Hand-over note after the visit to the toy importer.

They want a battery toy space robot of the bump-and-go kind for children from three up. It crosses a hard indoor floor by itself, and when it meets a wall or a chair leg it finds another way without help. Their present range only walks straight and stops at the first skirting board, and parents send it back.

What they asked for:
- Volume: 100,000 a year.
- Cost: about 4 US dollars ex works, without cells. They will drop features before they pay more.
- Look: a standing spaceman with a helmet, a visor and bright coloured details. It flashes lights and plays a tune while it runs.
- Size with the arms hanging: at most 230 mm high, 135 mm wide and 100 mm deep, to suit their carton.
- Mass: at most 320 g with cells.
- Speed: at least 0.2 m/s on fresh cells.
- Arms: the child can swing each one at least 90 degrees forward and back from hanging, and it stays where it is put.
- Supply: 4.5 V from ordinary AA cells (IEC LR6, up to 14.5 mm across and 50.5 mm long), which parents change at home. Three hours of play on a set, at about 2 W.
- Abuse: it survives a fall of 850 mm onto a hard floor. Children will also hold it back, lift it while it runs and jam its wheels, and it must not overheat.
- Rules: EN 71-1 and EN 62115. No small part may come off. The cells may be reached only with a tool, and the fastener must stay with its cover.

They assemble by hand with screwdrivers and small presses, and repair returns on the same benches. How we make it and where we buy is up to us.

## Design

**What the floor and the child ask for**

Two load cases set the drive: rolling freely at 0.2 m/s, and pushing at a wall. I design for 283 g with cells, or 2.8 N. The harshest case for the structure is the fall: 0.283 kg x 9.81 x 0.85 m = 2.4 J. A child holding the wheels is a motor stall, which concerns the gears and the wiring.

**Turning away from a wall**

One way is two motors, a bump sensor and a controller that steers. It would fit the 100 mm base, but it needs a second motor and gear train, which work against the 4 dollars. I use one motor and a turret that swivels endlessly under the body. A vertical shaft on the turret's axis drives a level axle through a pinion and a crown gear. When the toy is blocked, the wheels slip and lose their hold against swivelling, and the pinion's torque swings the turret round until they can run off.

The motor stays in the body. Inside the turret, its leads would wind up or need slip rings.

Both wheels are fast on the axle. If one idled, the other would push 10.3 mm off the turret's axis with nothing to hold the turret straight.

**Ratio and torque**

On 24 mm tyres, 0.2 m/s needs 159 rpm. A size 130 motor gives 9,600 rpm at 1.1 mN m, so the ratio may be at most 60. Three stages, 8 to 34, 9 to 37 and 10 to 30, give 52.4. That makes 183 rpm and 0.23 m/s.

The motor's rated torque gives 1.1 x 52.4 x 0.7 = 40 mN m at the axle. With the toy's whole weight on the tyres and a friction of 1, they slip at 2.8 N x 12 mm = 34 mN m. By this sum the wheels let go before the motor is overloaded, but friction and the 0.7 are estimates: the current at a wall must be measured, and the ratio raised if it passes the rated 0.35 A.

The gears are moulded, module 0.5. Each mesh runs acetal on PA6, since unlike plastics wear each other less. The crown's teeth see about 50 MPa at a full stall, an estimate still to be tested. The shafts are 2 mm steel in greased moulded holes; ball bearings would add cost for no need at these speeds.

**Standing on a turret**

The turret, 40 mm across, turns in a 43 mm guard ring. A collar on its acetal cover carries its share of the weight against the gearbox, and a 7 mm neck runs in a 7.15 mm bush. The bush is short, so the turret leans in its play when it pushes at a wall; the 1.5 mm gap to the ring allows for that.

Two 10 mm wheels, 29.5 mm behind the turret's axis, carry the rest. The front wheels hang about 1 mm clear of the floor and only catch a forward tilt, so they take no load from the drive. Two skids behind the rear axle catch a backward one.

The base plate is trapped in slots in both shells, with 0.06 mm of play on each face. The gearbox stands on its two posts, and beams take the load from there out to the slots.

**Where the cells go**

Cells in the base would lower the centre of mass. But even at the full 100 mm of depth, three cells side by side (43.5 mm) and the guard ring (45.8 mm) leave only about 8 mm inside the skirt for the bay's walls and the support axles. Three cells therefore stand side by side in the back, at a pitch of 14.7 mm in a bay 44.8 mm wide. The largest LR6 leaves 5.8 mm for each spring.

The door hooks in with two tabs and shuts with one sunk screw. The screw's 2.6 mm thread is driven through a 2.1 mm hole in the door, which then keeps it by its 1.8 mm neck.

**A body that closes on its parts**

A left and right split would put a seam through the face. I split front from rear, so the seam runs through the ears and shoulders, and closing the shells traps ears, arms and base plate, with no screws to hold them in. Eight screws from behind hold the shells, and lips along the seam alternate between them so that neither edge steps inward.

At 100,000 a year the body parts are injection moulded. The shells are ABS, for toughness in a fall, with 1.2 mm walls and 1.6 mm in the front of the legs. All relief on the front must draw forward. Visor, belly window, lenses, chest panel and ears are PS, moulded in colour so that they need no paint. Wheels are PP and tyres TPE, stretched 4% over their rims. Contacts are stamped from brass, and the shouldered shafts are cold headed.

**Arms that stay up**

Each arm's 14.4 mm journal turns in a 14.65 mm eye, and a stub runs in a second rib further in. That fit alone has no steady friction. A greased 12 x 1.5 O-ring fills the 1.225 mm gap in its gland, squeezed 18%. An arm of about 12 g needs less than 0.12 N x 70 mm = 8 mN m to stay level; I estimate 100 mN m from the ring. A lug stops the arm at 100 degrees each way.

**Leads, lights and a jammed motor**

The slide switch in the plus lead cuts everything. A small board drives the speaker in the back of the head and two lamps, behind the visor and the belly window. Four sockets, no two alike, prevent wrong plugging, and no lead crosses a moving joint. A resettable 1.1 A fuse guards all that the board feeds. The motor has its own, which holds 0.35 A and trips at 0.7 A. I estimate the stall at 0.8 A through cells and fuses, so that margin is thin. A self-resetting thermal cut-out in the motor's red lead backs the fuse up. It is glued to the front flat of the can before the motor goes into its socket.

**Putting it together**

The turret hangs from the gearbox case by its shaft. Gears, cover, axle, cup and motor follow, and the unit is screwed to the base plate with its support wheels already in. Contacts, switch, speaker and board go into the rear shell. Then the chassis is laid in and its leads plugged, ears and arms follow, and the visor lamp's lead is plugged just before the front shell closes. For service, the eight screws open it again.

**Check against the brief**

- Look: drawn as a standing spaceman with helmet, visor and coloured details; the importer has yet to judge it.
- Turning away from walls, lights and tune: to be tested.
- Size: met, 207 high, 119 wide and 87 deep, against 230, 135 and 100 mm.
- Mass: met. My budget was 245 g and the tally of pieces is about 283 g, over budget but under 320 g.
- Speed: to be tested. The 0.23 m/s holds at the motor's rated load with 4.5 V at its tags; cells and fuses take some of that voltage, while free rolling loads the motor less.
- Arm swing: met, 100 degrees each way against 90. Holding: to be tested.
- Cells: met, the largest LR6 fits: 14.5 mm across at a pitch of 14.7 mm, and 50.5 mm long with 5.8 mm left for its spring.
- Power: not shown yet. With the speaker at half duty, the toy would take 0.5 A x 4.5 V = 2.25 W on fresh cells. The board drives it at 38%, so that it takes 0.19 A and not 0.25 A: 0.44 A x 4.5 V = 2.0 W, at the price of a softer tune. That leaves 0.25 A for motor and lamps, but at rated torque the motor alone takes 0.35 A, which would make at least 2.4 W. The current in free rolling must be measured, and the duty cut further if it is too high.
- Three hours: to be tested; if that current holds, it takes 0.44 A x 3 h = 1.3 Ah from each cell.
- Fall of 850 mm: to be tested.
- Held back, lifted or jammed: to be tested, above all with half-used cells, which may not trip the fuse. Below 4.5 V x 0.7 / 0.8 = 3.9 V a stall is no longer sure to trip it, so the motor has a self-resetting thermal cut-out on its can; stall tests must set its temperature, and it adds cost.
- EN 71-1 and EN 62115: to be tested. Screwed axle keepers and the captive door screw are there for them.
- Volume: not shown; mould cavities and bench hours for 100,000 a year have to be worked out.
- Hand assembly and repair: missed as they stand; besides screws and presses, they need glue and soldering. We must ask the importer whether the benches can take both; if not, the glued and soldered units have to be bought in finished.
- Cost: not costed; parts and labour must be added up before release, and features dropped if they pass 4 dollars. One motor without a sensor, moulded bearings and coloured mouldings serve it.

Weak spots still open: the turret's bush must be greased, since dry it can lock under side load at a wall; if grease doesn't keep it free, it needs a longer bush. The centre of mass is high, about 81 mm by estimate; if the toy tips too easily, the support wheels must stand wider. The turret clears the floor by only about 1.2 mm, so this is a toy for hard floors.

The question about the benches must be answered before release; the model that follows has no glued or soldered units bought in finished.

design.py (build123d, millimetres) builds the pieces and their assembly, and ends with product, the parts list, where each made piece names the folder of its shop programs. Its other words: bodies: what moves as one, the first standing still; joins: how the copies of a body hold; joints: a tree, each at 0 in the pose drawn; holds_by: the pair that keeps a setting, or hand, or load; stops: copies that meet at the end of a range; couples: gears, screws, belts and cables; followers: pushed along until they touch; rolls: how it runs on the floor; cables: drawn only; order: each copy with the way it comes from, and how far; show: about six seconds of the product at work; set: formed after fitting; along: threaded on before the wire is fixed; pushed: stays until it is moved on; yearly: how many are made in a year; spec: the ratings, loads, sizes and flows of such a product; turn: leaves its place by turning; drives: what moves each axis. Part 1 of 3:

FILE: design.py
import math
from bisect import bisect
from functools import cache
from itertools import accumulate
from typing import NamedTuple

from build123d import *


class Form(NamedTuple):
    """A smooth body, parted at y = 0. Rows: (along, from, to, fullest place, front depth, rear depth)."""

    rows: tuple
    n: float = 2  # how full the sections are: 2 an ellipse, 3 squarish
    past: float = 1.5  # the sections' middle lies this far beyond the parting, which gives them draft
    along: str = "z"
    lobes: float = 0  # a mirrored pair with a crease between: the lobes' inner width over their distance from the middle


def centred(*rows):
    """Rows (z, half width, front depth, rear depth) of a body that is symmetric about x = 0."""
    return tuple((z, -a, a, 0, front, rear) for z, a, front, rear in rows)


def mirrored(*rows):
    """Rows along x from the middle outward, completed on the other side."""
    return tuple((-x, *rest) for x, *rest in rows[:0:-1]) + rows


FRONT, REAR = -1, 1
WALL, LEG_WALL = 1.2, 1.6  # the legs are thicker in front, behind their sunken patches
DRAFT = math.tan(math.radians(0.8))
PIN_DRAFT = math.tan(math.radians(0.55))
STANDING = (Align.CENTER, Align.CENTER, Align.MIN)
UP, DOWN = (0, 0, 1), (0, 0, -1)

SKIRT_Z, RIM_Z = 7, 18
HELMET = Form(centred((123, 15, 13, 12), (124.5, 22.4, 23, 19), (126, 26.6, 31, 23), (128, 29.2, 36, 26), (131, 31.6, 38.6, 28.8), (137, 34.6, 40.6, 32.4),
    (147, 37.2, 42, 35.4), (158, 38, 42, 36), (167, 37.4, 40.4, 34.6), (176, 35, 37, 31.4), (184, 30.8, 31.9, 27.2), (191, 24.6, 25.2, 21.4),
    (196.4, 16.4, 16.8, 14.4), (199, 8.8, 9, 7.7), (199.8, 3.5, 3.6, 3.2)), 2.05, 1.2)
CREST = Form(mirrored((0, 178, 205.6, 190, 32.2, 26.2), (1.4, 178.3, 205.3, 190, 31.9, 25.9), (3.4, 179, 204.2, 190, 30.6, 24.7),
    (5.5, 180.5, 202.2, 190, 28, 22.4), (7.5, 182.5, 200, 190, 23.4, 18.8), (9.8, 185, 197, 190, 17, 14)), 2.25, 1.7, "x")
SPINE = Form(mirrored((0, 183, 207, 190, 33.7, 27.6), (1.3, 183, 206.7, 190, 33.4, 27.3), (2.5, 183, 205.6, 190, 32.2, 26.2),
    (3.2, 183, 203.4, 190, 29.8, 23.9)), 2.25, 2, "x")
RIDGE = Form(((12.5, 186, 195.8, 190, 16, 14), (14.5, 184.5, 197.3, 189, 20, 17), (17, 183, 198, 188, 22.8, 19), (19.5, 182, 197.7, 187, 23.1, 19),
    (21.7, 181.5, 196, 186.5, 21.6, 17.7), (23.2, 182, 192.6, 186, 18.4, 15), (24, 183, 189, 186, 13, 10.5)), 2, 0.9, "x")
CHEST = Form(centred((76, 30.6, 30.6, 24), (83, 31.8, 30.9, 24.6), (89, 33.4, 31, 25.2), (96, 36.8, 31.6, 26), (104, 38, 31.7, 26), (111, 37.7, 30.2, 24.5),
    (117, 36.6, 26.2, 21.8), (121, 34.2, 21.2, 18.6), (124, 28.5, 16.8, 15.3), (128, 18, 11, 10.5)), 2.05, 1.4)
BELLY = Form(centred((54, 29.4, 22.4, 21), (62, 30, 25.9, 22), (70, 30.1, 28.2, 22.7), (78, 30.1, 29.3, 23.1), (86, 30.4, 29.2, 23.3), (95, 30.8, 28.5, 23.3)), 2.2, 2.1)
WAIST = Form(centred((44, 27, 17, 17), (49, 28.4, 20.3, 19), (55, 29, 22.2, 20), (63, 29, 23.2, 20.4), (74, 28.6, 24, 20.8)), 2.45, 2.6)
THIGHS = Form(((27, 0, 35.2, 16, 27.8, 26.5), (38, 0, 34.7, 16, 26.8, 25.5), (50, 0, 33.9, 16, 24.6, 23.8), (60, 0, 32.8, 16, 22.6, 22.4),
    (67, 0, 31.8, 16, 21.4, 21.5)), 2.3, 1.9, lobes=1.65)
FEET = Form(((14, 0, 42.4, 19, 37, 33), (18, 0, 42.4, 19, 36.8, 32.8), (23, 0, 42.1, 19, 35.2, 31.8), (28, 0, 41.3, 19, 32.6, 30), (33, 0, 40, 19, 29.2, 27.4),
    (38, 0, 37.8, 19, 25, 24), (42, 0, 34.6, 19, 20.5, 20), (45, 0, 30.5, 19, 16, 16)), 2, 1.0, lobes=1.45)
SKIRT = Form(centred((2, 44.3, 46.3, 41.3), (12, 44, 46, 41), (22, 43.6, 45.4, 40.4)), 2.4, 2.3)

# Left arm, about the shoulder axis
SHOULDER_Z = 108
SHOULDER = Form(((32, -16.4, 13, -1, 14, 14), (35, -17.4, 14.6, -1, 15.8, 15.8), (39, -18, 15.6, -1, 16.8, 17), (45, -18, 16.1, -0.5, 17.1, 17.6),
    (51, -17.4, 14.8, 0, 16.2, 17), (55.3, -15, 11.4, 0, 13.2, 14.6), (58, -9.6, 6.6, 0, 8.2, 9.8), (59.2, -2.6, 2, 0, 2.4, 2.8)), 2.2, 1.6, "x")
UPPER_ARM = Form(((-25, 37.3, 56.7, 47, 7.6, 12), (-19, 37, 57, 47, 8.2, 12), (-12, 37, 57.3, 47, 9.4, 11.6), (-6, 38, 56.6, 47, 9.6, 10.6)), 2.6, 2.4)
FOREARM = Form(((-45, 39.2, 54, 46.6, 7, 7.4), (-41, 38.2, 55, 46.6, 7.7, 8.8), (-35, 37, 56, 46.5, 8.4, 10.6), (-29, 36.4, 56.6, 46.5, 8.5, 11.8),
    (-24, 36.8, 56.5, 46.6, 7.9, 11.8), (-19, 38.6, 55.2, 46.8, 6.2, 10)), 2.3, 1.9)
HAND = Form(((-67, 44.4, 53, 49, 2.2, 2), (-64, 41.8, 55.4, 48.6, 4.2, 3.9), (-58, 39.6, 56.3, 48, 6.6, 5.8), (-52, 38.7, 55.8, 47.4, 7.5, 6.8),
    (-47, 39.6, 54.2, 46.9, 6.8, 6.6), (-42, 40.6, 52.6, 46.6, 5.6, 5.8)), 2.2, 1.3)

# Relief on the front, as (x, z); a list that starts on the middle line is mirrored
FACE_BALL, PANEL_BALL, WINDOW_BALL = (-3.5, 155, 36.5), (10.5, 101, 44), (10.5, 81, 43)  # spheres: y, z, radius
FACE_LINE = ((0, 173), (16, 171.5), (29, 168), (32, 164), (31.9, 156), (30.4, 150.8), (23, 147), (12, 145), (0, 144.4))
BROW_LINE = ((0, 180.6), (16, 178.8), (27, 174.6), (32.6, 170.2), (33.8, 167), (32.8, 164.9), (28, 166.4), (19, 169.2), (0, 171.2))
VISOR_LINE = ((0, 169.2), (9, 168.8), (15.4, 168), (17.9, 167), (18.6, 164), (18.4, 157.5), (15.8, 151.7), (9.4, 148), (0, 146.8))
PANEL_LINE = ((0, 113), (12, 112.2), (19, 110), (22.4, 106.6), (23.3, 102.5), (21.7, 97.7), (18, 95.8), (13.7, 98), (7.2, 102.2), (0, 103.7))
WINDOW_LINE = ((6.4, 88.4), (13.6, 85.2), (20.3, 79.4), (19.9, 67), (14.5, 61.8), (7.4, 57.4))
MOUTH_LINE = ((8.2, 138.2), (7, 128.8))
MOUTH_RIBS = (136.8, 134.4, 132.2, 130.2)
GEM_Z, GEM_Y = 189, -34
STRAP_LINE = ((23, 110.5), (29.6, 108.5), (32, 130), (21.5, 130))
TAB_LINE = ((9.6, 53.4), (18.9, 53.2), (18.9, 64), (9.6, 64))
KNEE, KNEE_R = (19.5, 42.8), 3.2
KNEE_LINE = ((13.8, 34), (26.4, 35), (23.8, 46.8), (14.8, 46.6))
GRILLE_LINE = ((7.6, 34.9), (20, 36.8), (31.6, 36.8), (31.8, 24.4), (13, 23.8))
GRILLE_RIBS = (((9.2, 33.2), (20, 35.1), (30.4, 35.2)), ((10.6, 30.7), (20, 32.2), (31.2, 32.4)), ((11.9, 28.3), (21, 29.3), (31.4, 29.6)),
    ((13.2, 25.9), (22, 26.5), (31, 26.8)))
GRILLE_BACKING = 0.2  # how much thicker the foot's wall is behind the grille
TOE_SEAM = ((32, 17), (33, 27), (34, 36))
FLANK_RIDGE = ((19, 65), (24, 68), (28.6, 71.5))
WAIST_RIBS = (((23, 53.5), (23, 64.5)), ((26, 55), (26, 66)))
CHEST_EDGE = ((0, 81.6), (20, 82.4), (27, 84.2), (33.5, 86.8))
BELLY_EDGE = ((0, 58.2), (18, 61), (26, 64.4), (36, 69.6))
CUFF_EDGE = ((0, 49.4), (15, 52.4), (26, 56.6), (38, 63.4))
SIDE_X = 33.5  # the flat faces that the arms turn on
EAR_Z, EAR_SEAT_X, EAR_SEAT_R = 158.8, 39.6, 16.8
VISOR_Z, VISOR_T, PANEL_T, WINDOW_T = 157.5, 2, 1.5, 1.6

# Relief on the arm
ARM_GAP = 0.4
CAP_EDGE = ((30, -0.8), (45, -0.5), (53, 0.8), (61, 7))
CAP_SEAM = ((34.6, -0.5), (45, -0.1), (53, 1.2), (57.2, 3.6))
PAD_LINE = ((42.9, -40.2), (49.7, -40.2), (49.7, -26.6), (42.9, -26.6))
PAD_RIBS, WRIST_Z, ELBOW_Z = 8, -44.7, -22
FINGERS = ((44.2, -69, 3.2, 3.8), (49.2, -70.3, 3.3, 4.1), (53.2, -68.4, 2.9, 3.5))  # x, tip, half width, depth
THUMB = ((-66.2, 37.2, 38.8, 38, 0.9, 0.9), (-65.3, 35.9, 40.2, 38, 2.4, 2.4), (-62.5, 35.2, 41.4, 38.3, 3.6, 3.6), (-57, 36.4, 43, 39.7, 4.3, 4.2),
    (-52, 38.2, 45, 41.6, 4.4, 4.2), (-48, 40.6, 46, 43.3, 3.4, 3.2))
LENS_TILT, LENS_SEAT, LENS_X, LENS_TURN, LENS_T, LENS_PEGS = 43, 15.7, 45, 36, 1.4, (-4.4, 4.4)
LENS_LINE = ((-8.6, 0), (-7.6, 2), (-3, 4.9), (2, 6.1), (6.2, 4.2), (7.9, 0), (6.2, -4.2), (2, -6.1), (-3, -4.9), (-7.6, -2))
LENS_FAN_X, LENS_RINGS, LENS_RAYS, LENS_RELIEF = 0.6, (1, 2.1), 24, 0.2
ELBOW_PAD, ELBOW_STUD_R = (43.4, 49.6, -21.6, -16.4), 1.2
PRISM_PITCH = 3
WINDOW_RIBS = ((-14.5, -4.6, 78.9), (4.6, 14.5, 78.9), (-18, 18, 74), (-17, 17, 68.6), (-8.5, 8.5, 63))
EAR_R, EAR_H, EAR_TEETH = 15.2, 7.2, 13
EAR_TOOTH_R = 2.6

# Screws: thread-forming 2.6 x 8 throughout, but for the door's
SCREW_D, SCREW_L, PILOT_D, BOSS_D, WELL_D = 2.6, 8, 2.05, 5.4, 5.4
BODY_SCREWS = tuple((way * x, y, z) for x, y, z in ((22, -10, 177), (20, -10, 134), (27.4, -3, 90.5), (33.2, -10, 23)) for way in (1, -1))
ARM_SCREWS, ARM_JOINT_Y = ((46.5, -6), (47.4, -52.5)), 1

# Lips along the seams (form, half that carries it, from z, to z); they alternate, so that neither edge can step inward
LIP_H, LIP_T, LIP_PLAY = 2, 1, 0.1
BODY_LIPS = ((FEET, FRONT, 29, 39), (THIGHS, REAR, 43.5, 50), (THIGHS, FRONT, 50.5, 57), (BELLY, REAR, 68.5, 76), (BELLY, FRONT, 76.5, 83.5),
    (HELMET, REAR, 131, 138.5), (HELMET, FRONT, 179, 186))
ARM_LIP = (FOREARM, REAR, -39, -27.5)

# Fittings of visor, panel, window, ears and arms
VISOR_PEG_D, LAMP_D, LAMP_Y = 7.8, 5, -32
PEG_D, LENS_PEG_D, PANEL_PEG, WINDOW_PEG, LEDGE_T = 2.4, 2.2, (16, 104), (14.8, 80.8), 3.2
PANEL_PEG_L, PEG_PLAY, PEG_TAPER = 4.8, 0.25, 0.055
LIGHT_LINE = ((6, 86.4), (11.4, 84), (11.6, 78), (18, 77), (17.9, 67.9), (13.3, 63.5), (6.9, 59.5))
EAR_NECK_D, EAR_FLAT = 25, 12
JOURNAL_D, STUB_D, SHOULDER_PLAY = 14.4, 9, 0.25  # the journal runs in the wall's eye, the stub in a rib further in
EYE_X, INNER_RIB_X, FLANGE_D, FLANGE_T = 30.2, (23.3, 24.6), 18.4, 2.4
RING_D, RING_CORD, GLAND_D, GLAND_W = 12, 1.5, 12.2, 2  # a greased O-ring in the journal, squeezed 18% by the eye, holds the arm where it is set
FLANGE_X, GLAND_X = EYE_X - 0.25, (EYE_X + SIDE_X) / 2
LUG_R, LUG_HALF, STOP_UP, STOP_Y = 11.5, 3.6, 5.6, 7.8
ARM_SWING = 90 + math.degrees(math.asin(STOP_UP / math.hypot(LUG_R, LUG_HALF)) - math.atan2(LUG_HALF, LUG_R))
LEFT_POSE, RIGHT_POSE = -7, 2

# Back pack, cells and contacts
PACK_X, PACK_Y, PACK_Z = 23.9, 30.6, (39.3, 116.6)
BAY_X, BAY_Y, BAY_Z, BAY_WALL = 22.4, 12.2, (51.5, 111.3), 1.1
DOOR_X, DOOR_Y, DOOR_Z, DOOR_SCREW_Z = 22.5, PACK_Y - WALL, (51.4, 112.6), 45.6
REBATE_Y, DOOR_RIB_Y, DOOR_RIB_T, DOOR_CROSS_Z = 27.4, 24.4, 1.1, (62, 101)  # the door is a ribbed tray
DOOR_TABS, DOOR_TAB_W, TONGUE_X, TONGUE_Z = (-14.7, 14.7), 10, 7.9, 40.8  # a tab behind each outer cell, and a tongue for the screw
CUP_D, CUP_Y, DOOR_HEAD_Y, DOOR_BOSS_Y = 7.6, 26.7, PACK_Y - 2.3, 17.7  # the door's screw lies sunk in a cup
DOOR_SCREW_L, SCREW_NECK_D, SCREW_NECK_L = 10, 1.8, 5  # its thread is driven through the cup's floor, which then keeps it by the neck
CELL_D, CELL_L, CELL_PITCH, CELL_Y = 14.3, 50.3, 14.7, 19.6  # AA, IEC LR6
CELL_X = (-CELL_PITCH, 0, CELL_PITCH)
CONTACT_T, CONTACT_OFF, CONTACT_W, CONTACT_Y = 0.3, 1.1, 13, (-7.3, 4.4)
PIP_D, PIP_H, TAG_W, TAG_L, TAG_HOLE, TAG_BEND_R = 2.8, 0.7, 3, 6, 1.2, 0.3
TAG_HOLE_Y = 1.5 + CONTACT_Y[0] - TAG_L
TAG_FOLD_Y = BAY_Y - WALL - CELL_Y - 0.03  # each contact's tag passes the bay's floor and is folded over behind it
PLATE_Z = (BAY_Z[0] + CONTACT_OFF, BAY_Z[1] - CONTACT_OFF)  # the backs of the lower and the upper contacts
TAGS = tuple((way * x, z + way * CONTACT_T / 2) for x in (-CELL_PITCH, CELL_PITCH / 2) for way, z in zip((1, -1), PLATE_Z))
SPRING_WIRE, SPRING_D, SPRING_COILS, SPRING_FREE = 0.5, 5.3, 5, 10.5
SPRING_FITTED = PLATE_Z[1] - PLATE_Z[0] - 2 * CONTACT_T - PIP_H - CELL_L

# Switch, speaker and board
SWITCH_SIZE, SWITCH_PITCH, SWITCH_TRAVEL, KNOB = (12.7, 6.7, 6.4), 4.7, 2.2, 3.9  # SS-12D10
SWITCH_X, SWITCH_Z = 15.9, 44.2
FORKS = {FRONT: (-28, 140), REAR: (21, 136)}  # y and z of the forks that hold the head's leads
SPEAKER_D, SPEAKER_Y, SPEAKER_Z, SPEAKER_HOLES = 27, 29.5, 157, ((4.8, 6), (9.4, 12))
BOARD_SIZE, BOARD_CORNER, BOARD_T, BOARD_Y, BOARD_Z, BOARD_HOLES, BOARD_HOLE_D = (36, 38), 1.5, 1, 3, 97, ((-13.5, 12.2), (13.5, -13.5)), 2.9
SOCKETS = {"J1": (-11.5, -13.5, 2, 2.5), "J2": (12, -4, 2, 2), "J3": (4.5, 15, 3, 2), "J4": (13, 15, 2, 1.5)}  # x, y, ways, pitch (JST XH, PH, ZH): no two alike

# Chassis: base plate
FRAME_WALL = 1.2  # base plate and gearbox
BASE_Z, GUARD_R, GUARD_Z, POST_X = 11.6, 21.5, (2.4, 17), 24.6  # the guard ring stays clear of the turret, which leans in its play when it pushes at a wall
BASE_PLAY, SLOT_PLAY, LUG_T, SIDE_LUG_X, BEAM_Y, BEAM_Z = 0.2, 0.06, 1.4, 39, 7, 18.6  # beams take the posts' load out to the shells' lugs
FRONT_AXLE, FRONT_AXLE_D, FRONT_WHEEL_D, FRONT_WHEEL_X = (-26, 5.9), 3.4, 9.4, 25.5  # they run clear of the floor and only catch a tilt
REAR_WHEEL_D, REAR_WHEEL_X, REAR_HUB_L, REAR_AXLE_L = 10, 23, 4, 54.5
REAR_AXLE = (29.5, REAR_WHEEL_D / 2)
KEEPER_X, KEEPER_T, KEEPER_SCREW, KEEPER_RISE = 20.5, 1.8, (16, -6.2), 1.6  # a screwed keeper under each axle
SKID_X, SKID_Y, SKID_Z = 9, (33, 38.4), 1.6  # two skids catch a tilt backward

# Drive
SHAFT_D, TIGHT_D, RUNNING_D, SHOULDER_D = 2, 1.92, 2.15, 3  # gears and wheels are pressed home against the shafts' shoulders
MOTOR_PINION_BORE, MOTOR_PINION_L, MOTOR_PINION_END = 1.95, 5.9, 0.9
MODULE, BACKLASH = 0.5, 0.1
MOTOR_TEETH, COMPOUND_TEETH, SMALL_TEETH, SHAFT_TEETH, PINION_TEETH, CROWN_TEETH = 8, 34, 9, 37, 10, 30
SPUR_SHIFT, PINION_SHIFT, PINION_R = 0.4, 0.3, (1.9, 3.12)  # the pinion has deep teeth, to stay in the crown gear through all play
CROWN_TIP, CROWN_ROOT = 2.1, 3.25
CROWN_SECTIONS = ((7.2, 0, 0.09), (7.8, 0, 0.06), (8.4, 0.08, 0.04), (8.9, 0.2, 0.04))  # radius, tip relief, play a flank: the teeth bear at mid face
RATIOS = (SHAFT_TEETH / SMALL_TEETH, COMPOUND_TEETH / MOTOR_TEETH)
COMPOUND_WAY, MOTOR_WAY = 30, -90
COMPOUND_AT = Vector(MODULE * (SHAFT_TEETH + SMALL_TEETH) / 2, 0).rotate(Axis.Z, COMPOUND_WAY)
MOTOR_AT = COMPOUND_AT + Vector(MODULE * (COMPOUND_TEETH + MOTOR_TEETH) / 2, 0).rotate(Axis.Z, MOTOR_WAY)
MOTOR_D, MOTOR_FLATS, MOTOR_L, MOTOR_BOSS_D, MOTOR_SHAFT_L = 20.1, 15.1, 25, 6.15, 10  # size 130
MOTOR_RPM, MOTOR_NM, MOTOR_STALL_NM, EFFICIENCY = 9600, 0.0011, 0.0043, 0.7
CUTOUT_SIZE, CUTOUT_X, CUTOUT_UP = (20, 7.5, 3.5), -2, 14.7  # on the motor's front flat, between the socket's rim and the tags
TYRE_D, RIM_D, TYRE_W, WHEEL_X = 24, 20, 3.4, 13.2
AXLE_Z, AXLE_L, WHEEL_HUB, WHEEL_SLOT_Y = TYRE_D / 2, 35, (-0.5, 5.2), 9.8  # the slots clear the tyres as stretched, 24.7 across
AXLE_SHOULDERS = (-2, WHEEL_X - WHEEL_HUB[1])
TURRET_R, TURRET_Z, NECK_D, TURRET_SCREW_Y, TURRET_JOINT_Z, NECK_WAIST_Z = 20, (1.8, 25), 7, 13.3, 15, 26
CASE_Z, COVER_Z, MOTOR_Z = 32, 44.2, 49.1
CASE_LINE = (-12.2, 20.8, -12.2, 16.6)
CRADLE_H, CRADLE_PLAY, CRADLE_OPEN = 1.8, 0.15, 1  # the gearbox's cradles end short of the posts' webs
CASE_SCREWS, CASE_DOWELS = ((-8.8, 13.2), (12, -17.1)), ((-9.2, -9.2), (17.8, 13.6))
SHAFT_Z, SHAFT_PINION_Z, SHAFT_GEAR_Z, COMPOUND_Z = (17, 46.3), (17, 24.7), 33.6, 34.1
COMPOUND_H = COVER_Z - COMPOUND_Z - 0.9  # room over the hub for the gate's stub
BASE_X, BASE_GATE_X, COLLAR_Z, GEAR_PIN_Z, GEAR_PIN_L, SOCKET_Z = 42.55, 42, 26.9, 29.8, 16, 58


# ---------------------------------------------------------------- Sculpted bodies and relief


@cache
def stations(form, side, wall=0.0):
    """Fine rows (along, from, to, fullest place, depth) of one half, on curves through the form's rows that never overshoot; with wall, of the room inside it."""
    rows = [(*r[:4], r[4] if side == FRONT else r[5]) for r in form.rows]
    steps = [math.hypot(b[0] - a[0], max(abs(v - u) for u, v in zip(a[1:], b[1:]))) for a, b in zip(form.rows, form.rows[1:])]
    rates = [[(v - u) / h for u, v in zip(a, b)] for a, b, h in zip(rows, rows[1:], steps)]
    slopes = [rates[0], *([2 * p * q / (p + q) if p * q > 0 else 0 for p, q in zip(a, b)] for a, b in zip(rates, rates[1:])), rates[-1]]
    run, fine = [0, *accumulate(steps)], []
    for i in range(241):
        s = run[-1] * i / 240
        k = min(bisect(run, s) - 1, len(steps) - 1)
        t, h = (s - run[k]) / steps[k], steps[k]
        fine.append([(1 + 2 * t) * (1 - t) ** 2 * a + t * (1 - t) ** 2 * h * p + t * t * (3 - 2 * t) * b + t * t * (t - 1) * h * q
            for a, b, p, q in zip(rows[k], rows[k + 1], slopes[k], slopes[k + 1])])
    out = []
    for i, (s, lo, hi, peak, deep) in enumerate(fine):
        a, b = fine[max(i - 6, 0)], fine[min(i + 6, 240)]
        thick = [wall * math.hypot(1, (v - u) / (b[0] - a[0])) for u, v in zip(a, b)]
        row = (s, lo + thick[1], hi - thick[2], peak, deep - thick[4])
        if row[4] > 1.2 and row[2] > peak + 1.2 and (form.lobes or row[1] < peak - 1.2):
            out.append(row)
    return out


def lobe(form, side, row, wall):
    """The section at a row: the middle of its arch, its half widths to both sides, its height, and how far past the parting it starts."""
    _, lo, hi, peak, deep = row
    past = form.past + 0.35 * wall
    widen = (1 - (past / (deep + past)) ** form.n) ** (-1 / form.n)
    if form.lobes and side == REAR:
        return 0, hi * widen, hi * widen, deep + past, past
    return peak, (peak * form.lobes - wall if form.lobes else peak - lo) * widen, (hi - peak) * widen, deep + past, past


@cache
def solid(form, side, wall=0.0):
    """One half of a form, reaching a little past the parting; with wall, the room inside it."""
    fine, wires = stations(form, side, wall), []
    count = min(max(2 * len(form.rows), 6), 24)
    for row in (fine[round(k * (len(fine) - 1) / (count - 1))] for k in range(count)):
        mid, left, right, high, past = lobe(form, side, row, wall)
        paired = form.lobes and side == FRONT
        last = math.acos(-((mid / left) ** (form.n / 2))) if paired else math.pi
        arch = [(mid + (right if math.cos(t) > 0 else -left) * abs(math.cos(t)) ** (2 / form.n), side * (high * abs(math.sin(t)) ** (2 / form.n) - past))
            for t in (last * k / 400 for k in range(401))]
        arch = [Vector(u, y, row[0]) if form.along == "z" else Vector(row[0], y, u) for u, y in arch]
        points = spaced(arch, 10 if paired else 16)
        arches = [points, [Vector(-p.X, p.Y, p.Z) for p in points[::-1]]] if paired else [points]
        wires.append(Wire([*(Edge.make_spline(a, parameters=list(range(len(a)))) for a in arches), Edge.make_line(arches[-1][-1], points[0])]))
    return Solid.make_loft(wires)


def spaced(line, count):
    """count + 1 points at even steps along a fine polyline."""
    run = [0, *accumulate((b - a).length for a, b in zip(line, line[1:]))]
    spots = [(bisect(run, s := run[-1] * k / count) - 1, s) for k in range(1, count)]
    return [line[0], *(line[i] + (line[i + 1] - line[i]) * ((s - run[i]) / (run[i + 1] - run[i])) for i, s in spots), line[-1]]


def surface(form, side=FRONT, wall=0.0):
    """How far the form's skin lies from the parting, as a function of x and z."""
    fine = stations(form, side, wall)
    places = [r[0] for r in fine]

    def depth(x, z):
        s, u = (z, abs(x) if form.lobes else x) if form.along == "z" else (x, z)
        k = min(max(bisect(places, s) - 1, 0), len(fine) - 2)
        t = (s - places[k]) / (places[k + 1] - places[k])
        mid, left, right, high, past = lobe(form, side, [a + (b - a) * t for a, b in zip(fine[k], fine[k + 1])], wall)
        return high * max(1 - (abs(u - mid) / (right if u > mid else left)) ** form.n, 0) ** (1 / form.n) - past

    return depth


def dome(ball, less=0.0):
    """The same for the front of a sphere (y, z, radius), made smaller by less."""
    y, z0, radius = ball
    return lambda x, z: math.sqrt(max((radius - less) ** 2 - x * x - (z - z0) ** 2, 0)) - y


def both(half):
    """A whole outline from its right half."""
    return (*half, *((-x, z) for x, z in half[::-1] if x))


def flipped(points):
    return tuple((-x, z) for x, z in points)


def outline(points, corner=None):
    """Even points round a closed outline, each with its outward normal: a spline, or a polygon with round corners."""
    if corner:
        wire = Wire.make_polygon([(x, z) for x, z in points])
        wire = Face(wire).fillet_2d(corner, Face(wire).vertices()).outer_wire()
    else:
        wire = Wire([Edge.make_spline([Vector(x, z) for x, z in points], periodic=True)])
    count = 2 * min(max(round(wire.length / 2), 12), 48)
    spots = [wire.position_at(k / count) for k in range(count)]
    if sum(a.cross(b).Z for a, b in zip(spots, spots[1:] + spots[:1])) < 0:
        spots = spots[:1] + spots[:0:-1]
    if points[0][0] == 0 and not corner:
        half = [Vector(p.X * (0 < k < count // 2), p.Y) for k, p in enumerate(spots[: count // 2 + 1])]
        spots = half + [Vector(-p.X, p.Y) for p in half[-2:0:-1]]
    ways = [(spots[(k + 1) % count] - spots[k - 1]).normalized() for k in range(count)]
    return [(p.X, p.Y, t.Y, -t.X) for p, t in zip(spots, ways)]


def oval(x, z, a, b):
    return outline([(x + a * math.cos(k * math.pi / 8), z + b * math.sin(k * math.pi / 8)) for k in range(16)])


def ring(line, grow, depth, side):
    """The outline, grown, at the depths given for its points, as two edges."""
    points = [Vector(x + nx * grow, side * d, z + nz * grow) for (x, z, nx, nz), d in zip(line, depth)]
    half = len(points) // 2
    ways = [(points[k + 1] - points[k - 1]) / 2 for k in (0, half)]
    return [Edge.make_spline(run, ends, parameters=list(range(half + 1)), scale=False)
        for run, ends in ((points[: half + 1], ways), (points[half:] + points[:1], ways[::-1]))]


def plug(line, depth, profile, side=FRONT, lid=False, under=1.5, smooth=False, slope=0.02):
    """A solid along y whose wall follows a surface. profile: (growth of the outline, height over the surface), rising. lid: it ends at the last ring, which is flat. smooth: a round wall, on mirrored outlines."""
    deep = [depth(x, z) for x, z, *_ in line]
    rings = [ring(line, g, [d + h for d in deep], side) for g, h in profile]
    lean = math.copysign(slope, profile[0][0] - profile[-1][0]) * (max(deep) - min(deep) + under)
    low = ring(line, profile[0][0] + lean, [min(deep) + profile[0][1] - under] * len(deep), side)
    high = ring(line, profile[-1][0] - lean / 2, [max(deep) + profile[-1][1] + 1.5] * len(deep), side)
    runs = [low, *rings, *([] if lid else [high])]
    if smooth:
        walls = [Shell.make_loft([Wire([e]) for e in edges]).face() for edges in zip(*rings)]
        bands = [runs[:2], *([] if lid else [runs[-2:]])]
    else:
        walls, bands = [], zip(runs, runs[1:])
    walls += [Face.make_surface_from_curves(a, b) for band in bands for a, b in zip(*band)]
    block = Solid(Shell([Face(Wire(low)), *walls, Face(Wire(runs[-1]))]))
    return block if block.volume > 0 else Solid(block.wrapped.Complemented())


def shoulder(high, edge):
    """The profile of a pad with a round edge."""
    return (0, -0.15), (-0.3 * edge, 0.65 * high), (-edge, 1.12 * high)


def pad(form, line, high, edge, side=FRONT, smooth=False):
    """A raised patch that follows the form."""
    return plug(line, surface(form, side), shoulder(high, edge), side, under=2, smooth=smooth) & solid(form, side).moved(Pos(0, side * high, 0))


def dent(form, line, deep, edge):
    """What a sunken patch takes from the form."""
    return plug(line, surface(form), ((-edge, -deep - 0.2), (0.15, 0.3))) - solid(form, FRONT).moved(Pos(0, deep, 0))


def bead(path, depth, width, high, side=FRONT, sunk=1.0):
    """A round rib with round ends along a path on a surface."""
    spine = Edge.make_spline([Vector(x, z) for x, z in path])
    end = min(0.6 * width / spine.length, 0.2)
    middle = max(round(spine.length / 4), 2)
    sizes = [(0, -0.3), (0.3 * end, 0.5), (end, 0.95), *((end + (1 - 2 * end) * k / middle, 1) for k in range(1, middle)), (1 - end, 0.95),
        (1 - 0.3 * end, 0.5), (1, -0.3)]
    wires = []
    for t, size in sizes:
        p, way = spine.position_at(t), spine.tangent_at(t)
        spots = [(p.X + way.Y * u * width / 2, p.Y - way.X * u * width / 2, h)
            for u, h in ((-1.15, -0.9), (-1, 0), (-0.62, 0.72), (0, 1), (0.62, 0.72), (1, 0), (1.15, -0.9))]
        points = [Vector(x, side * (depth(x, z) + (h + size - 1) * high), z) for x, z, h in spots]
        feet = [points[k] - Vector(0, side * sunk, 0) for k in (-1, 0)]
        wires.append(Wire([Edge.make_spline(points, parameters=list(range(7))), *(Edge.make_line(a, b) for a, b in zip([points[-1], *feet], [*feet, points[0]]))]))
    return Solid.make_loft(wires)


def stud(x, z, depth, r, high=0.4):
    """A small round dome on a front surface."""
    up = Vector(depth(x - 0.5, z) - depth(x + 0.5, z), -1, depth(x, z - 0.5) - depth(x, z + 0.5)).normalized()
    with BuildPart() as dot:
        with BuildSketch(Plane.XZ):
            with BuildLine():
                ThreePointArc((0, high), (0.7 * r, 0.52 * high), (1.15 * r, -0.4 * high))
                Polyline((1.15 * r, -0.4 * high), (0, -0.4 * high), (0, high))
            make_face()
        revolve(axis=Axis.Z)
    return dot.part.solid().moved(Plane((x, -depth(x, z), z), z_dir=up).location)


def ball(sphere, less=0.0):
    y, z, radius = sphere
    return Solid.make_sphere(radius - less, Plane((0, y, z), x_dir=(0, 1, 0), z_dir=(1, 0, 0)))


def region(edge, far, side, shift=0.0, sides=None, taper=DRAFT):
    """All that lies between a curved edge (x, z) and the height far, narrowing away from the parting. shift moves the edge toward far; sides: its x at both ends."""
    way, wires = math.copysign(1, far - edge[0][1]), []
    for y in (-5, 50):
        a, b = (sides[0] + y * DRAFT, sides[1] - y * DRAFT) if sides else (edge[0][0], edge[-1][0])
        points = [Vector(x, side * y, z + way * (shift + y * taper)) for x, z in ((a, edge[0][1]), *edge[1:-1], (b, edge[-1][1]))]
        corners = [points[-1], Vector(b, side * y, far), Vector(a, side * y, far), points[0]]
        line = Edge.make_spline(points, parameters=[x for x, _ in edge]) if len(edge) > 2 else Edge.make_line(*points)
        wires.append(Wire([line, *(Edge.make_line(p, q) for p, q in zip(corners, corners[1:]))]))
    return Solid.make_loft(wires, True)


def across(half):
    """An edge from left to right, from its right half."""
    return (*flipped(half[:0:-1]), *half)


def prism(points, corner, y0, y1, taper=DRAFT):
    """A polygon (x, z) with round corners, run from y0 to y1 and narrowing on the way."""
    with BuildPart() as block:
        with BuildSketch(Plane.XZ.offset(-y0)) as plan:
            Polygon(*points, align=None)
            if corner:
                fillet(plan.vertices(), corner)
        extrude(amount=y0 - y1, taper=math.degrees(math.atan(taper)))
    return block.part.solid()


def rect(x0, x1, z0, z1):
    return (x0, z0), (x1, z0), (x1, z1), (x0, z1)


def half_space(side, y=0.0):
    return Solid.make_box(400, 200, 600, Plane((-200, y if side == REAR else y - 200, -250)))


def turned(profile, at=(0, 0, 0), axis=(0, 0, 1)):
    """A solid of revolution from points (radius, height along the axis)."""
    return Solid.revolve(Face(Wire.make_polygon([(r, 0, h) for r, h in profile])), 360, Axis.Z).moved(Plane(at, z_dir=axis).location)


def pin(d, at, axis, length, taper=0.0):
    """A round pin from at along axis, which narrows by taper on its way."""
    return turned([(0, 0), (d / 2, 0), (d / 2 - taper * length, length), (0, length)], at, axis)


def level(z):
    return (-60, z), (60, z)


def slab(points, corner, z0, z1, taper=DRAFT):
    """A polygon (x, y) with round corners, run from z0 to z1 and narrowing on the way."""
    return prism([(x, -y) for x, y in points], corner, z0, z1, taper).rotate(Axis.X, 90)


# ---------------------------------------------------------------- Screw fittings


def boss(x, y, z):
    """A screw boss of a front half, with its end at y."""
    return turned([(0, 0), (BOSS_D / 2 - 0.3, 0), (BOSS_D / 2, 0.3), (BOSS_D / 2 + 32 * PIN_DRAFT, 32), (0, 32)], (x, y, z), (0, -1, 0))


def tube(x, y, z, axis=(0, 1, 0), length=45):
    """The tube that a screw's head lies in, with a socket that locates the boss."""
    r = WELL_D / 2 + 1.05
    return turned([(0, 0), (BOSS_D / 2 + 0.1, 0), (BOSS_D / 2 + 0.15, -1), (r, -1), (r + length * PIN_DRAFT, length), (0, length)], (x, y, z), axis)


def pilot(at, axis, deep):
    """The hole that a screw forms its thread in, with a lead-in."""
    r = lambda down: PILOT_D / 2 - (down - 3) * PIN_DRAFT
    return turned([(0, -0.2), (r(0) + 0.4, -0.2), (r(0.4), 0.4), (r(deep), deep), (0, deep)], at, axis)


def well(at, axis, deep):
    """The way for a screw and its driver, down to a floor on the boss's end."""
    r = SCREW_D / 2 + 0.15
    return turned([(0, -0.3), (r - 0.05, -0.3), (r + 0.05, WALL), (WELL_D / 2, WALL), (WELL_D / 2 + deep * PIN_DRAFT, deep), (0, deep)], at, axis)


def lip(form, side, z0, z1, way, wall=WALL):
    """A lip on one edge of a half: it reaches across the seam and lies inside the other half's wall, with a lead-in."""
    depth, middle = surface(form, -side, wall), form.rows[0][3] * (way if form.lobes else 1)

    def inside(z):
        near, far = middle, middle + way * 50
        for _ in range(24):
            x = (near + far) / 2
            near, far = (x, far) if depth(x, z) > LIP_H - 0.7 else (near, x)
        return near

    wires = []
    for y, out in ((-LIP_H, -0.35), (0.7 - LIP_H, 0), (0.05, 0.02), (0.5, 1.3), (20, 1.6)):
        more = (y + LIP_H) * DRAFT
        levels = [z0 - more + (z1 - z0 + 2 * more) * k / 4 for k in range(5)]
        outer, inner = ([Vector(inside(z) + way * (u - LIP_PLAY) * math.hypot(1, inside(z + 0.5) - inside(z - 0.5)), side * y, z) for z in levels]
            for u in (out, -LIP_T - more))
        wires.append(Wire([Edge.make_spline(outer), Edge.make_line(outer[-1], inner[-1]), Edge.make_spline(inner[::-1]), Edge.make_line(inner[0], outer[0])]))
    return Solid.make_loft(wires, True)


def half_shell(skin, room, openings, side):
    """A moulded half: its solid block, with stock beyond the parting for the bosses that cross it, less its room and its openings."""
    with BuildPart() as half:
        add(skin)
        add(Solid.make_box(140, 30, 300, Plane((-70, 0.3 if side == FRONT else -30.3, -80))))
        add(room, mode=Mode.SUBTRACT)
        add(openings, mode=Mode.SUBTRACT)
    return half.part


# ---------------------------------------------------------------- Body shells


def ear_seat(way, wall):
    r, x = EAR_SEAT_R - wall, EAR_SEAT_X - wall
    return turned([(0, 22 - wall), (r + 3, 22 - wall), (r + 0.5, x - 1.5), (r - 0.2, x - 0.3), (r - 1, x), (0, x + 0.25)], (0, 0, EAR_Z), (way, 0, 0))


@cache
def body_form(side, wall=0.0):
    """The body's big shapes on one side of the parting; with wall, the room inside them."""
    ridge, legs = solid(RIDGE, side, wall), LEG_WALL if wall and side == FRONT else wall
    with BuildPart() as body:
        add(solid(HELMET, side, wall))
        add([solid(CREST, side, wall), ridge, ridge.mirror(Plane.YZ)])
        add([ear_seat(way, wall) for way in (1, -1)])
        add(solid(CHEST, side, wall) & region(across(CHEST_EDGE), 140, side, wall, (wall - SIDE_X, SIDE_X - wall), 0.03))
        add(solid(BELLY, side, wall) & region(across(BELLY_EDGE), 140, side, wall, taper=0.03))
        add(solid(WAIST, side, wall))
        add(solid(THIGHS, side, legs) & region(across(CUFF_EDGE), 0, side, wall, taper=0.03))
        add(solid(FEET, side, legs))
        add(solid(SKIRT, side, wall) & region(level(RIM_Z + 0.4), -10, side, wall))
        add(region(level(SKIRT_Z - 4 * bool(wall)), -20, side, taper=-0.06 if wall else -0.01), mode=Mode.SUBTRACT)  # the room runs out at the bottom
    return body.part


def straps(side):
    return [solid(CHEST, side, -0.7) & prism(line, 2, -side * 4, side * 35, 0.03) for line in (STRAP_LINE, flipped(STRAP_LINE)[::-1])]


def panel_frame():
    """The round bead about the chest panel."""
    line, top = outline(both(PANEL_LINE)), dome(PANEL_BALL)
    outer = plug(line, top, ((3.7, -1.2), (3, 0.2), (1.7, 0.75)), under=3, smooth=True)
    return outer & ball(PANEL_BALL, -0.6)


@cache
def front_skin():
    """The front shell as a solid block: all that its outer face encloses."""
    helmet, thighs, feet = surface(HELMET), surface(THIGHS), surface(FEET)
    pairs = lambda line: (line, flipped(line))
    with BuildPart() as skin:
        add(body_form(FRONT))
        add(solid(SPINE, FRONT))
        # Face, brow, mouth and gem
        add(plug(outline(both(FACE_LINE)), dome(FACE_BALL), ((0, -0.3), (1.5, 4.4))) - ball(FACE_BALL), mode=Mode.SUBTRACT)
        add(pad(HELMET, outline(both(BROW_LINE)), 1.5, 1.1, smooth=True))
        add(pad(HELMET, outline(both(MOUTH_LINE), 1.2), 0.6, 0.5))
        add([bead(((-w, z + 0.2), (0, z), (w, z + 0.2)), lambda x, z: helmet(x, z) + 0.6, 1.6, 0.7) for z in MOUTH_RIBS for w in [7.5 - (MOUTH_RIBS[0] - z) * 0.14]])
        add(plug(oval(0, GEM_Z - 0.3, 5.2, 7.2), lambda x, z: -GEM_Y, ((0, -1), (-0.25, -0.2), (-0.9, 0.3)), lid=True, under=4))
        add(Solid.revolve(Face(Wire([Edge.make_ellipse(5.9, 4, Plane.XZ.rotated((0, 90, 0)), 0, 180), Edge.make_line((0, 0, -5.9), (0, 0, 5.9))])), 360,
            Axis.Z).moved(Pos(0, GEM_Y + 1.6, GEM_Z) * Rot(0, 0, 90)))
        # Chest and belly
        add(straps(FRONT))
        add(panel_frame())
        add(plug(outline(both(PANEL_LINE)), dome(PANEL_BALL), ((0.1, -PANEL_T - 0.4), (0.2, 0), (0.9, 0.9))) - ball(PANEL_BALL, PANEL_T), mode=Mode.SUBTRACT)
        add([pad(WAIST, outline(line, 1), 0.9, 0.6) for line in pairs(TAB_LINE)])
        add([bead(path, surface(BELLY), 2.6, 0.6) for path in pairs(FLANK_RIDGE)])
        add([bead(path, surface(WAIST), 1.1, 0.5, sunk=0.4) for rib in WAIST_RIBS for path in pairs(rib)])
        window = outline(both(WINDOW_LINE), 1.5)
        add(plug(window, dome(WINDOW_BALL, WINDOW_T), ((-0.2, -2.5), (-0.3, 0.3))) & ball(WINDOW_BALL, WINDOW_T - 0.3))
        add(plug(window, dome(WINDOW_BALL, WINDOW_T), ((0.1, -0.4), (0.25, 3))) - ball(WINDOW_BALL, WINDOW_T), mode=Mode.SUBTRACT)
        # Knees and toes
        add([dent(THIGHS, outline(line, 2), 0.6, 0.5) for line in pairs(KNEE_LINE)], mode=Mode.SUBTRACT)
        add([pad(THIGHS, oval(way * KNEE[0], KNEE[1], KNEE_R, KNEE_R), 0.5, 0.9) for way in (1, -1)])
        add([stud(way * KNEE[0], KNEE[1], lambda x, z: thighs(x, z) + 0.5, KNEE_R / 2) for way in (1, -1)])
        add([dent(FEET, outline(line, 1.5), 0.6, 0.5) for line in pairs(GRILLE_LINE)], mode=Mode.SUBTRACT)
        add([bead(path, lambda x, z: feet(x, z) - 0.6, 2.2, 1.3) for rib in GRILLE_RIBS for path in pairs(rib)])
        add([bead(path, feet, 1.2, 0.5) for path in pairs(TOE_SEAM)])
    return skin.part


@cache
def rear_skin():
    """The rear shell as a solid block."""
    with BuildPart() as skin:
        add(body_form(REAR))
        add(solid(SPINE, REAR))
        add(straps(REAR))
        # The pack that holds the cells and the switch
        with BuildPart(mode=Mode.PRIVATE) as pack:
            add(prism(rect(-PACK_X, PACK_X, *PACK_Z), 3, PACK_Y, 8, -DRAFT))
            fillet(pack.faces().sort_by(Axis.Y)[-1].edges(), 1)
        add(pack.part)
    return skin.part


def lugs(side):
    """The pairs of lugs that hold the base plate. Each slot opens with a lead-in and narrows to the plate's thickness at its rim."""
    rim, middle = surface(SKIRT, side, WALL + BASE_PLAY), BASE_Z + FRAME_WALL / 2
    for x0, x1, start, end in ((-8, 8, rim(0, BASE_Z) - 4.5, rim(0, BASE_Z)), *((*sorted((way * SIDE_LUG_X, way * 46)), 4, rim(SIDE_LUG_X, BASE_Z)) for way in (1, -1))):
        for up in (1, -1):
            wires = []
            for y, lead in ((start, 0.55), (start + 1.6, 0), (47, 0)):
                more, slot = (y - start) * PIN_DRAFT, FRAME_WALL / 2 + SLOT_PLAY + (end - y) * PIN_DRAFT
                heights = sorted(middle + up * h for h in (slot + lead, slot + LUG_T + 2 * more))
                wires.append(Wire.make_polygon([(x, side * y, z) for x, z in rect(x0 - more, x1 + more, *heights)]))
            yield Solid.make_loft(wires, True)


def shoulder_fittings(side):
    """The pad round each arm's eye, the rib that is its second bearing, and the web that ties the two and stops the arm's lug."""
    rib = lambda way, x0, x1, z0, z1, y: prism(rect(*sorted((way * x0, way * x1)), SHOULDER_Z + z0, SHOULDER_Z + z1), 0, side * y, side * 28, -PIN_DRAFT)
    return [piece for way in (1, -1) for piece in (
        rib(way, EYE_X, 36, -FLANGE_D / 2 - 0.3, FLANGE_D / 2 + 0.3, -0.5),
        rib(way, *INNER_RIB_X, -STUB_D / 2 - 2.6, STOP_UP + 1.8, -0.5),
        rib(way, INNER_RIB_X[0] + 0.5, 35, STOP_UP, STOP_UP + 1.3, STOP_Y))]


def fork(side):
    """A slit rib in the helmet that pinches two leads and keeps them from the seam."""
    y, z = FORKS[side]
    return prism(rect(-2.2, 2.2, z - 0.55, z + 0.55), 0, y, side * 42, -PIN_DRAFT) - prism(rect(-0.57, 0.57, z - 2, z + 2), 0, y - side * 0.5, y + side * 3.6, PIN_DRAFT)


def shell_fittings(side):
    """What both shells have inside."""
    lips = [lip(form, side, z0, z1, way, LEG_WALL if form.lobes and side == REAR else WALL) for form, half, z0, z1 in BODY_LIPS if half == side for way in (1, -1)]
    return [*lugs(side), fork(side), *lips]


def split_bearing(way, d, x0, x1):
    """A bearing hole in the seam; it flares toward the seam, so that journal and ring go in unpinched."""
    r = (d + SHOULDER_PLAY) / 2
    y, z = r * math.sin(math.radians(22)), r * math.cos(math.radians(22))
    with BuildPart() as hole:
        with BuildSketch(Plane((0, 0, SHOULDER_Z), x_dir=(0, 1, 0), z_dir=(1, 0, 0))):
            with BuildLine():
                for side in (FRONT, REAR):
                    ThreePointArc((side * y, z), (side * r, 0), (side * y, -z))
                    Polyline((-y, side * z), (-0.2, side * (r + 0.5)), (0.2, side * (r + 0.5)), (y, side * z))
            make_face()
        extrude(amount=way * (x1 + 2))
        add(turned([(0, x0 - 0.8), (r + 1, x0 - 0.5), (r + 1, x1 + 0.2), (0, x1 + 1.2)], (0, 0, SHOULDER_Z), (way, 0, 0)), mode=Mode.INTERSECT)
    return hole.part.solid()


def notches():
    """The holes in the seam for the ears' necks, each with a flat in front, and for the arms' journals and stubs."""
    neck = EAR_NECK_D / 2 + 0.1
    ears = [turned([(0, 33), (neck, 34), (neck, EAR_SEAT_X + 0.3), (0, EAR_SEAT_X + 2.3)], (0, 0, EAR_Z), (way, 0, 0)) - half_space(FRONT, -EAR_FLAT - 0.1)
        for way in (1, -1)]
    return ears + [split_bearing(way, *bearing) for way in (1, -1) for bearing in ((JOURNAL_D, EYE_X, SIDE_X), (STUB_D, *INNER_RIB_X))]


@cache
def front_room():
    """All that is hollow in the front shell, with the space behind its parting."""
    with BuildPart() as room:
        add(body_form(FRONT, WALL))
        add(plug(outline(both(FACE_LINE)), dome(FACE_BALL, WALL), ((1.2, -0.3), (2.7, 4.4))) - ball(FACE_BALL, WALL), mode=Mode.SUBTRACT)
        add(plug(outline(both(WINDOW_LINE), 1.5), dome(WINDOW_BALL, WINDOW_T + LEDGE_T), ((1.2, -0.3), (1.4, 6))) - ball(WINDOW_BALL, WINDOW_T + LEDGE_T),
            mode=Mode.SUBTRACT)
        # A backing keeps the wall behind each foot's grille, whose top is sunk into the thigh
        add([plug(outline(line, 1.5), surface(FEET, FRONT, LEG_WALL), ((0.8, -GRILLE_BACKING - 0.3), (1, 3)))
            - solid(FEET, FRONT, LEG_WALL).moved(Pos(0, GRILLE_BACKING, 0)) for line in (GRILLE_LINE, flipped(GRILLE_LINE))], mode=Mode.SUBTRACT)
        add(prism(rect(-2.8, 2.8, GEM_Z - 5.4, GEM_Z + 4), 2.4, -20, GEM_Y + WALL))
        add(shoulder_fittings(FRONT), mode=Mode.SUBTRACT)
        add(notches())
        add(half_space(REAR))
        add(shell_fittings(FRONT), mode=Mode.SUBTRACT)
        add(pin(VISOR_PEG_D + 2.6, (0, LAMP_Y + 1, VISOR_Z), (0, -1, 0), 12, -DRAFT), mode=Mode.SUBTRACT)
        add([boss(*at) for at in BODY_SCREWS], mode=Mode.SUBTRACT)
        add([pilot((x, y, z), (0, -1, 0), y + surface(HELMET if z > SHOULDER_Z else CHEST if z > CHEST_EDGE[0][1] else FEET, FRONT, LEG_WALL)(x, z) - 0.8)
            for x, y, z in BODY_SCREWS])
    return room.part


def front_openings():
    """The opening behind the belly window, and the holes for the pegs of visor, panel and window."""
    seat = dome(WINDOW_BALL, WINDOW_T)
    light = plug(outline(both(LIGHT_LINE), 1.2), seat, ((0, -LEDGE_T - 1), (0.25, 0.4)), under=0.3, slope=0.06)
    pegs = [pin(PEG_D + PEG_PLAY + 2 * PEG_TAPER * (length - 1.5), (way * x, -depth(x, z) - 1.2, z), (0, 1, 0), length, PEG_TAPER)
        for (x, z), depth, length in ((WINDOW_PEG, seat, LEDGE_T + 2.8), (PANEL_PEG, dome(PANEL_BALL, PANEL_T), 5.5)) for way in (1, -1)]
    return [light, visor_peg(0, LAMP_Y + 1.3, -42), *pegs]

@cache
def rear_room():
    """All that is hollow in the rear shell, with the space in front of its parting."""
    (z0, z1), (w, h) = BAY_Z, SWITCH_SIZE[:2]
    with BuildPart() as room:
        add(body_form(REAR, WALL))
        add(prism(rect(WALL - PACK_X, PACK_X - WALL, PACK_Z[0] + WALL, PACK_Z[1] - WALL), 1.5, DOOR_Y, 5, -DRAFT))
        add(shoulder_fittings(REAR), mode=Mode.SUBTRACT)
        add(notches())
        add(half_space(FRONT))
        add(shell_fittings(REAR), mode=Mode.SUBTRACT)
        # Cell bay, with the lintel that the door's tabs pass, the pocket of its tongue and the boss of its screw
        add(prism(rect(-BAY_X - WALL, BAY_X + WALL, z0 - BAY_WALL, z1 + BAY_WALL), 0.6, BAY_Y - WALL, PACK_Y + 1, -DRAFT), mode=Mode.SUBTRACT)
        add(prism(rect(-PACK_X, PACK_X, z1, DOOR_Z[1] + 1.4), 0, REBATE_Y - 1.8, PACK_Y + 1, -DRAFT), mode=Mode.SUBTRACT)
        add([prism(rect(x - DOOR_TAB_W / 2 - 0.3, x + DOOR_TAB_W / 2 + 0.3, DOOR_Z[1] + 0.1, DOOR_Z[1] + 2.3), 0, DOOR_Y - 0.02, REBATE_Y - 2.4, -PIN_DRAFT) for x in DOOR_TABS])
        add(prism(rect(-TONGUE_X - 1.4, TONGUE_X + 1.4, PACK_Z[0] + 0.4, z0), 0, DOOR_RIB_Y - 0.4 - WALL, PACK_Y + 1, -DRAFT), mode=Mode.SUBTRACT)
        add(pin(BOSS_D, (0, DOOR_BOSS_Y, DOOR_SCREW_Z), (0, 1, 0), DOOR_RIB_Y - DOOR_BOSS_Y, -DRAFT), mode=Mode.SUBTRACT)
        # Switch pocket; the gearbox's cover shuts it from behind
        add(prism(rect(TONGUE_X, PACK_X, PACK_Z[0] + 0.6, SWITCH_Z + h / 2 + 1.2), 0, DOOR_Y - 4.5, PACK_Y, -DRAFT), mode=Mode.SUBTRACT)
        add(prism(rect(SWITCH_X - w / 2 - 0.12, SWITCH_X + w / 2 + 0.12, SWITCH_Z - h / 2 - 0.12, SWITCH_Z + h / 2 + 0.12), 0, DOOR_Y, DOOR_Y - 5, -PIN_DRAFT))
        # Two ribs over the motor keep it in its socket
        over = MOTOR_Z + MOTOR_L + 0.5
        add([prism(rect(x - WALL / 2, x + WALL / 2, over, over + 2.9), 0, 0.1, BAY_Y - 0.5, -PIN_DRAFT) for x in (MOTOR_AT.X - 4, MOTOR_AT.X + 4)], mode=Mode.SUBTRACT)
        # Speaker ring
        r = SPEAKER_D / 2 + 0.08
        add(turned([(r + 1, -3), (r + 1.15, 10), (r - 0.7, 10), (r - 0.6, 0), (r, 0), (r + 0.05, -2.7), (r + 0.35, -3)], (0, SPEAKER_Y, SPEAKER_Z), (0, 1, 0)),
            mode=Mode.SUBTRACT)
        # Board bosses and screw tubes
        add([pin(BOSS_D, (x, BOARD_Y, BOARD_Z + z), (0, 1, 0), 8.5, -DRAFT) for x, z in BOARD_HOLES], mode=Mode.SUBTRACT)
        add([pilot((x, BOARD_Y, BOARD_Z + z), (0, 1, 0), 7.8) for x, z in BOARD_HOLES])
        add([tube(*at) for at in BODY_SCREWS], mode=Mode.SUBTRACT)
    return room.part


@cache
def bay():
    """The room for three AA cells (IEC LR6), with the door's rebate and the ribs that hold cells and contacts."""
    z0, z1 = BAY_Z
    rib = lambda x, wide, za, zb, top: prism(rect(x - wide / 2, x + wide / 2, *sorted((za, zb))), 0, BAY_Y - 0.2, top, PIN_DRAFT)
    with BuildPart() as hollow:
        add(prism(rect(-BAY_X, BAY_X, z0, z1), 0, BAY_Y, REBATE_Y + 0.5, -PIN_DRAFT))
        add(prism(rect(-DOOR_X - 0.2, DOOR_X + 0.2, DOOR_Z[0] - 0.2, DOOR_Z[1] + 0.2), 0.4, REBATE_Y, PACK_Y + 1, -0.02))
        add(prism(rect(-TONGUE_X - 0.25, TONGUE_X + 0.25, TONGUE_Z - 0.25, z0 + 3), 2.2, DOOR_RIB_Y - 0.4, PACK_Y + 1.2, -DRAFT))
        add([prism(rect(x - DOOR_TAB_W / 2 - 0.25, x + DOOR_TAB_W / 2 + 0.25, z1 - 0.3, DOOR_Z[1] + 0.15), 0, REBATE_Y - 0.6, DOOR_Y + 0.5, -0.055) for x in DOOR_TABS])
        for end, way in ((z0, 1), (z1, -1)):
            lip = end + way * (CONTACT_OFF + CONTACT_T + 0.02)
            add([rib(x + dx, 1.3, end - way, end + way * (CONTACT_OFF - 0.02), DOOR_RIB_Y - 0.6) for x in CELL_X for dx in (-3.4, 3.4)], mode=Mode.SUBTRACT)
            add([rib(x, wide, lip, lip + way * 1.15, CELL_Y - 1.5) for x, wide in ((-way * CELL_PITCH / 2, 5.6), (-BAY_X, 5.4), (BAY_X, 5.4))], mode=Mode.SUBTRACT)
            add([rib(x, wide, end - way, lip + way * 0.5, top) for x, wide, top in ((-way * CELL_PITCH / 2, 1.5, CELL_Y - 2), (-BAY_X, 2.2, DOOR_RIB_Y - 0.1),
                (BAY_X, 2.2, DOOR_RIB_Y - 0.1))], mode=Mode.SUBTRACT)
        add([rib(way * CELL_PITCH / 2, 1.3, z0 + 10, z1 - 10, BAY_Y + 4.2) for way in (1, -1)], mode=Mode.SUBTRACT)
        # The door's boss: clear round the screw's neck, with the pilot below
        free = DOOR_HEAD_Y - SCREW_NECK_L
        add(pin(BOSS_D, (0, CUP_Y, DOOR_SCREW_Z), (0, -1, 0), CUP_Y - DOOR_RIB_Y + 0.8, -DRAFT), mode=Mode.SUBTRACT)
        add(pin(SCREW_D + 0.25, (0, free + 0.1, DOOR_SCREW_Z), (0, 1, 0), CUP_Y - free + 0.5, -DRAFT))
        add(pilot((0, free + 0.1, DOOR_SCREW_Z), (0, -1, 0), free - DOOR_BOSS_Y + 0.3))
        add([prism(rect(x - 1.8, x + 1.8, z - 0.5, z + 0.5), 0, BAY_Y - WALL - 0.3, BAY_Y + 0.1, -0.05) for x, z in TAGS])
    return hollow.part


def rear_openings():
    """The bay, the switch's slot, the speaker's holes and the screws' wells."""
    helmet = surface(HELMET, REAR)
    spots = [(0, 0), *((r * math.cos(2 * math.pi * k / n), r * math.sin(2 * math.pi * k / n)) for r, n in SPEAKER_HOLES for k in range(n))]
    holes = [pin(1.8, (x, helmet(x, SPEAKER_Z + z) - WALL - 0.6, SPEAKER_Z + z), (0, 1, 0), WALL + 1.2) for x, z in spots]
    long, wide = (KNOB + SWITCH_TRAVEL) / 2 + 0.5, KNOB / 2 + 0.35
    slot = prism(rect(SWITCH_X - long, SWITCH_X + long, SWITCH_Z - wide, SWITCH_Z + wide), 0, DOOR_Y - 0.3, PACK_Y + 1, -0.05)
    return [bay(), slot, *holes, *(well(at, (0, 1, 0), 42) for at in BODY_SCREWS)]


def make_front_shell():
    return half_shell(front_skin(), front_room(), front_openings(), FRONT)


def make_rear_shell():
    return half_shell(rear_skin(), rear_room(), rear_openings(), REAR)
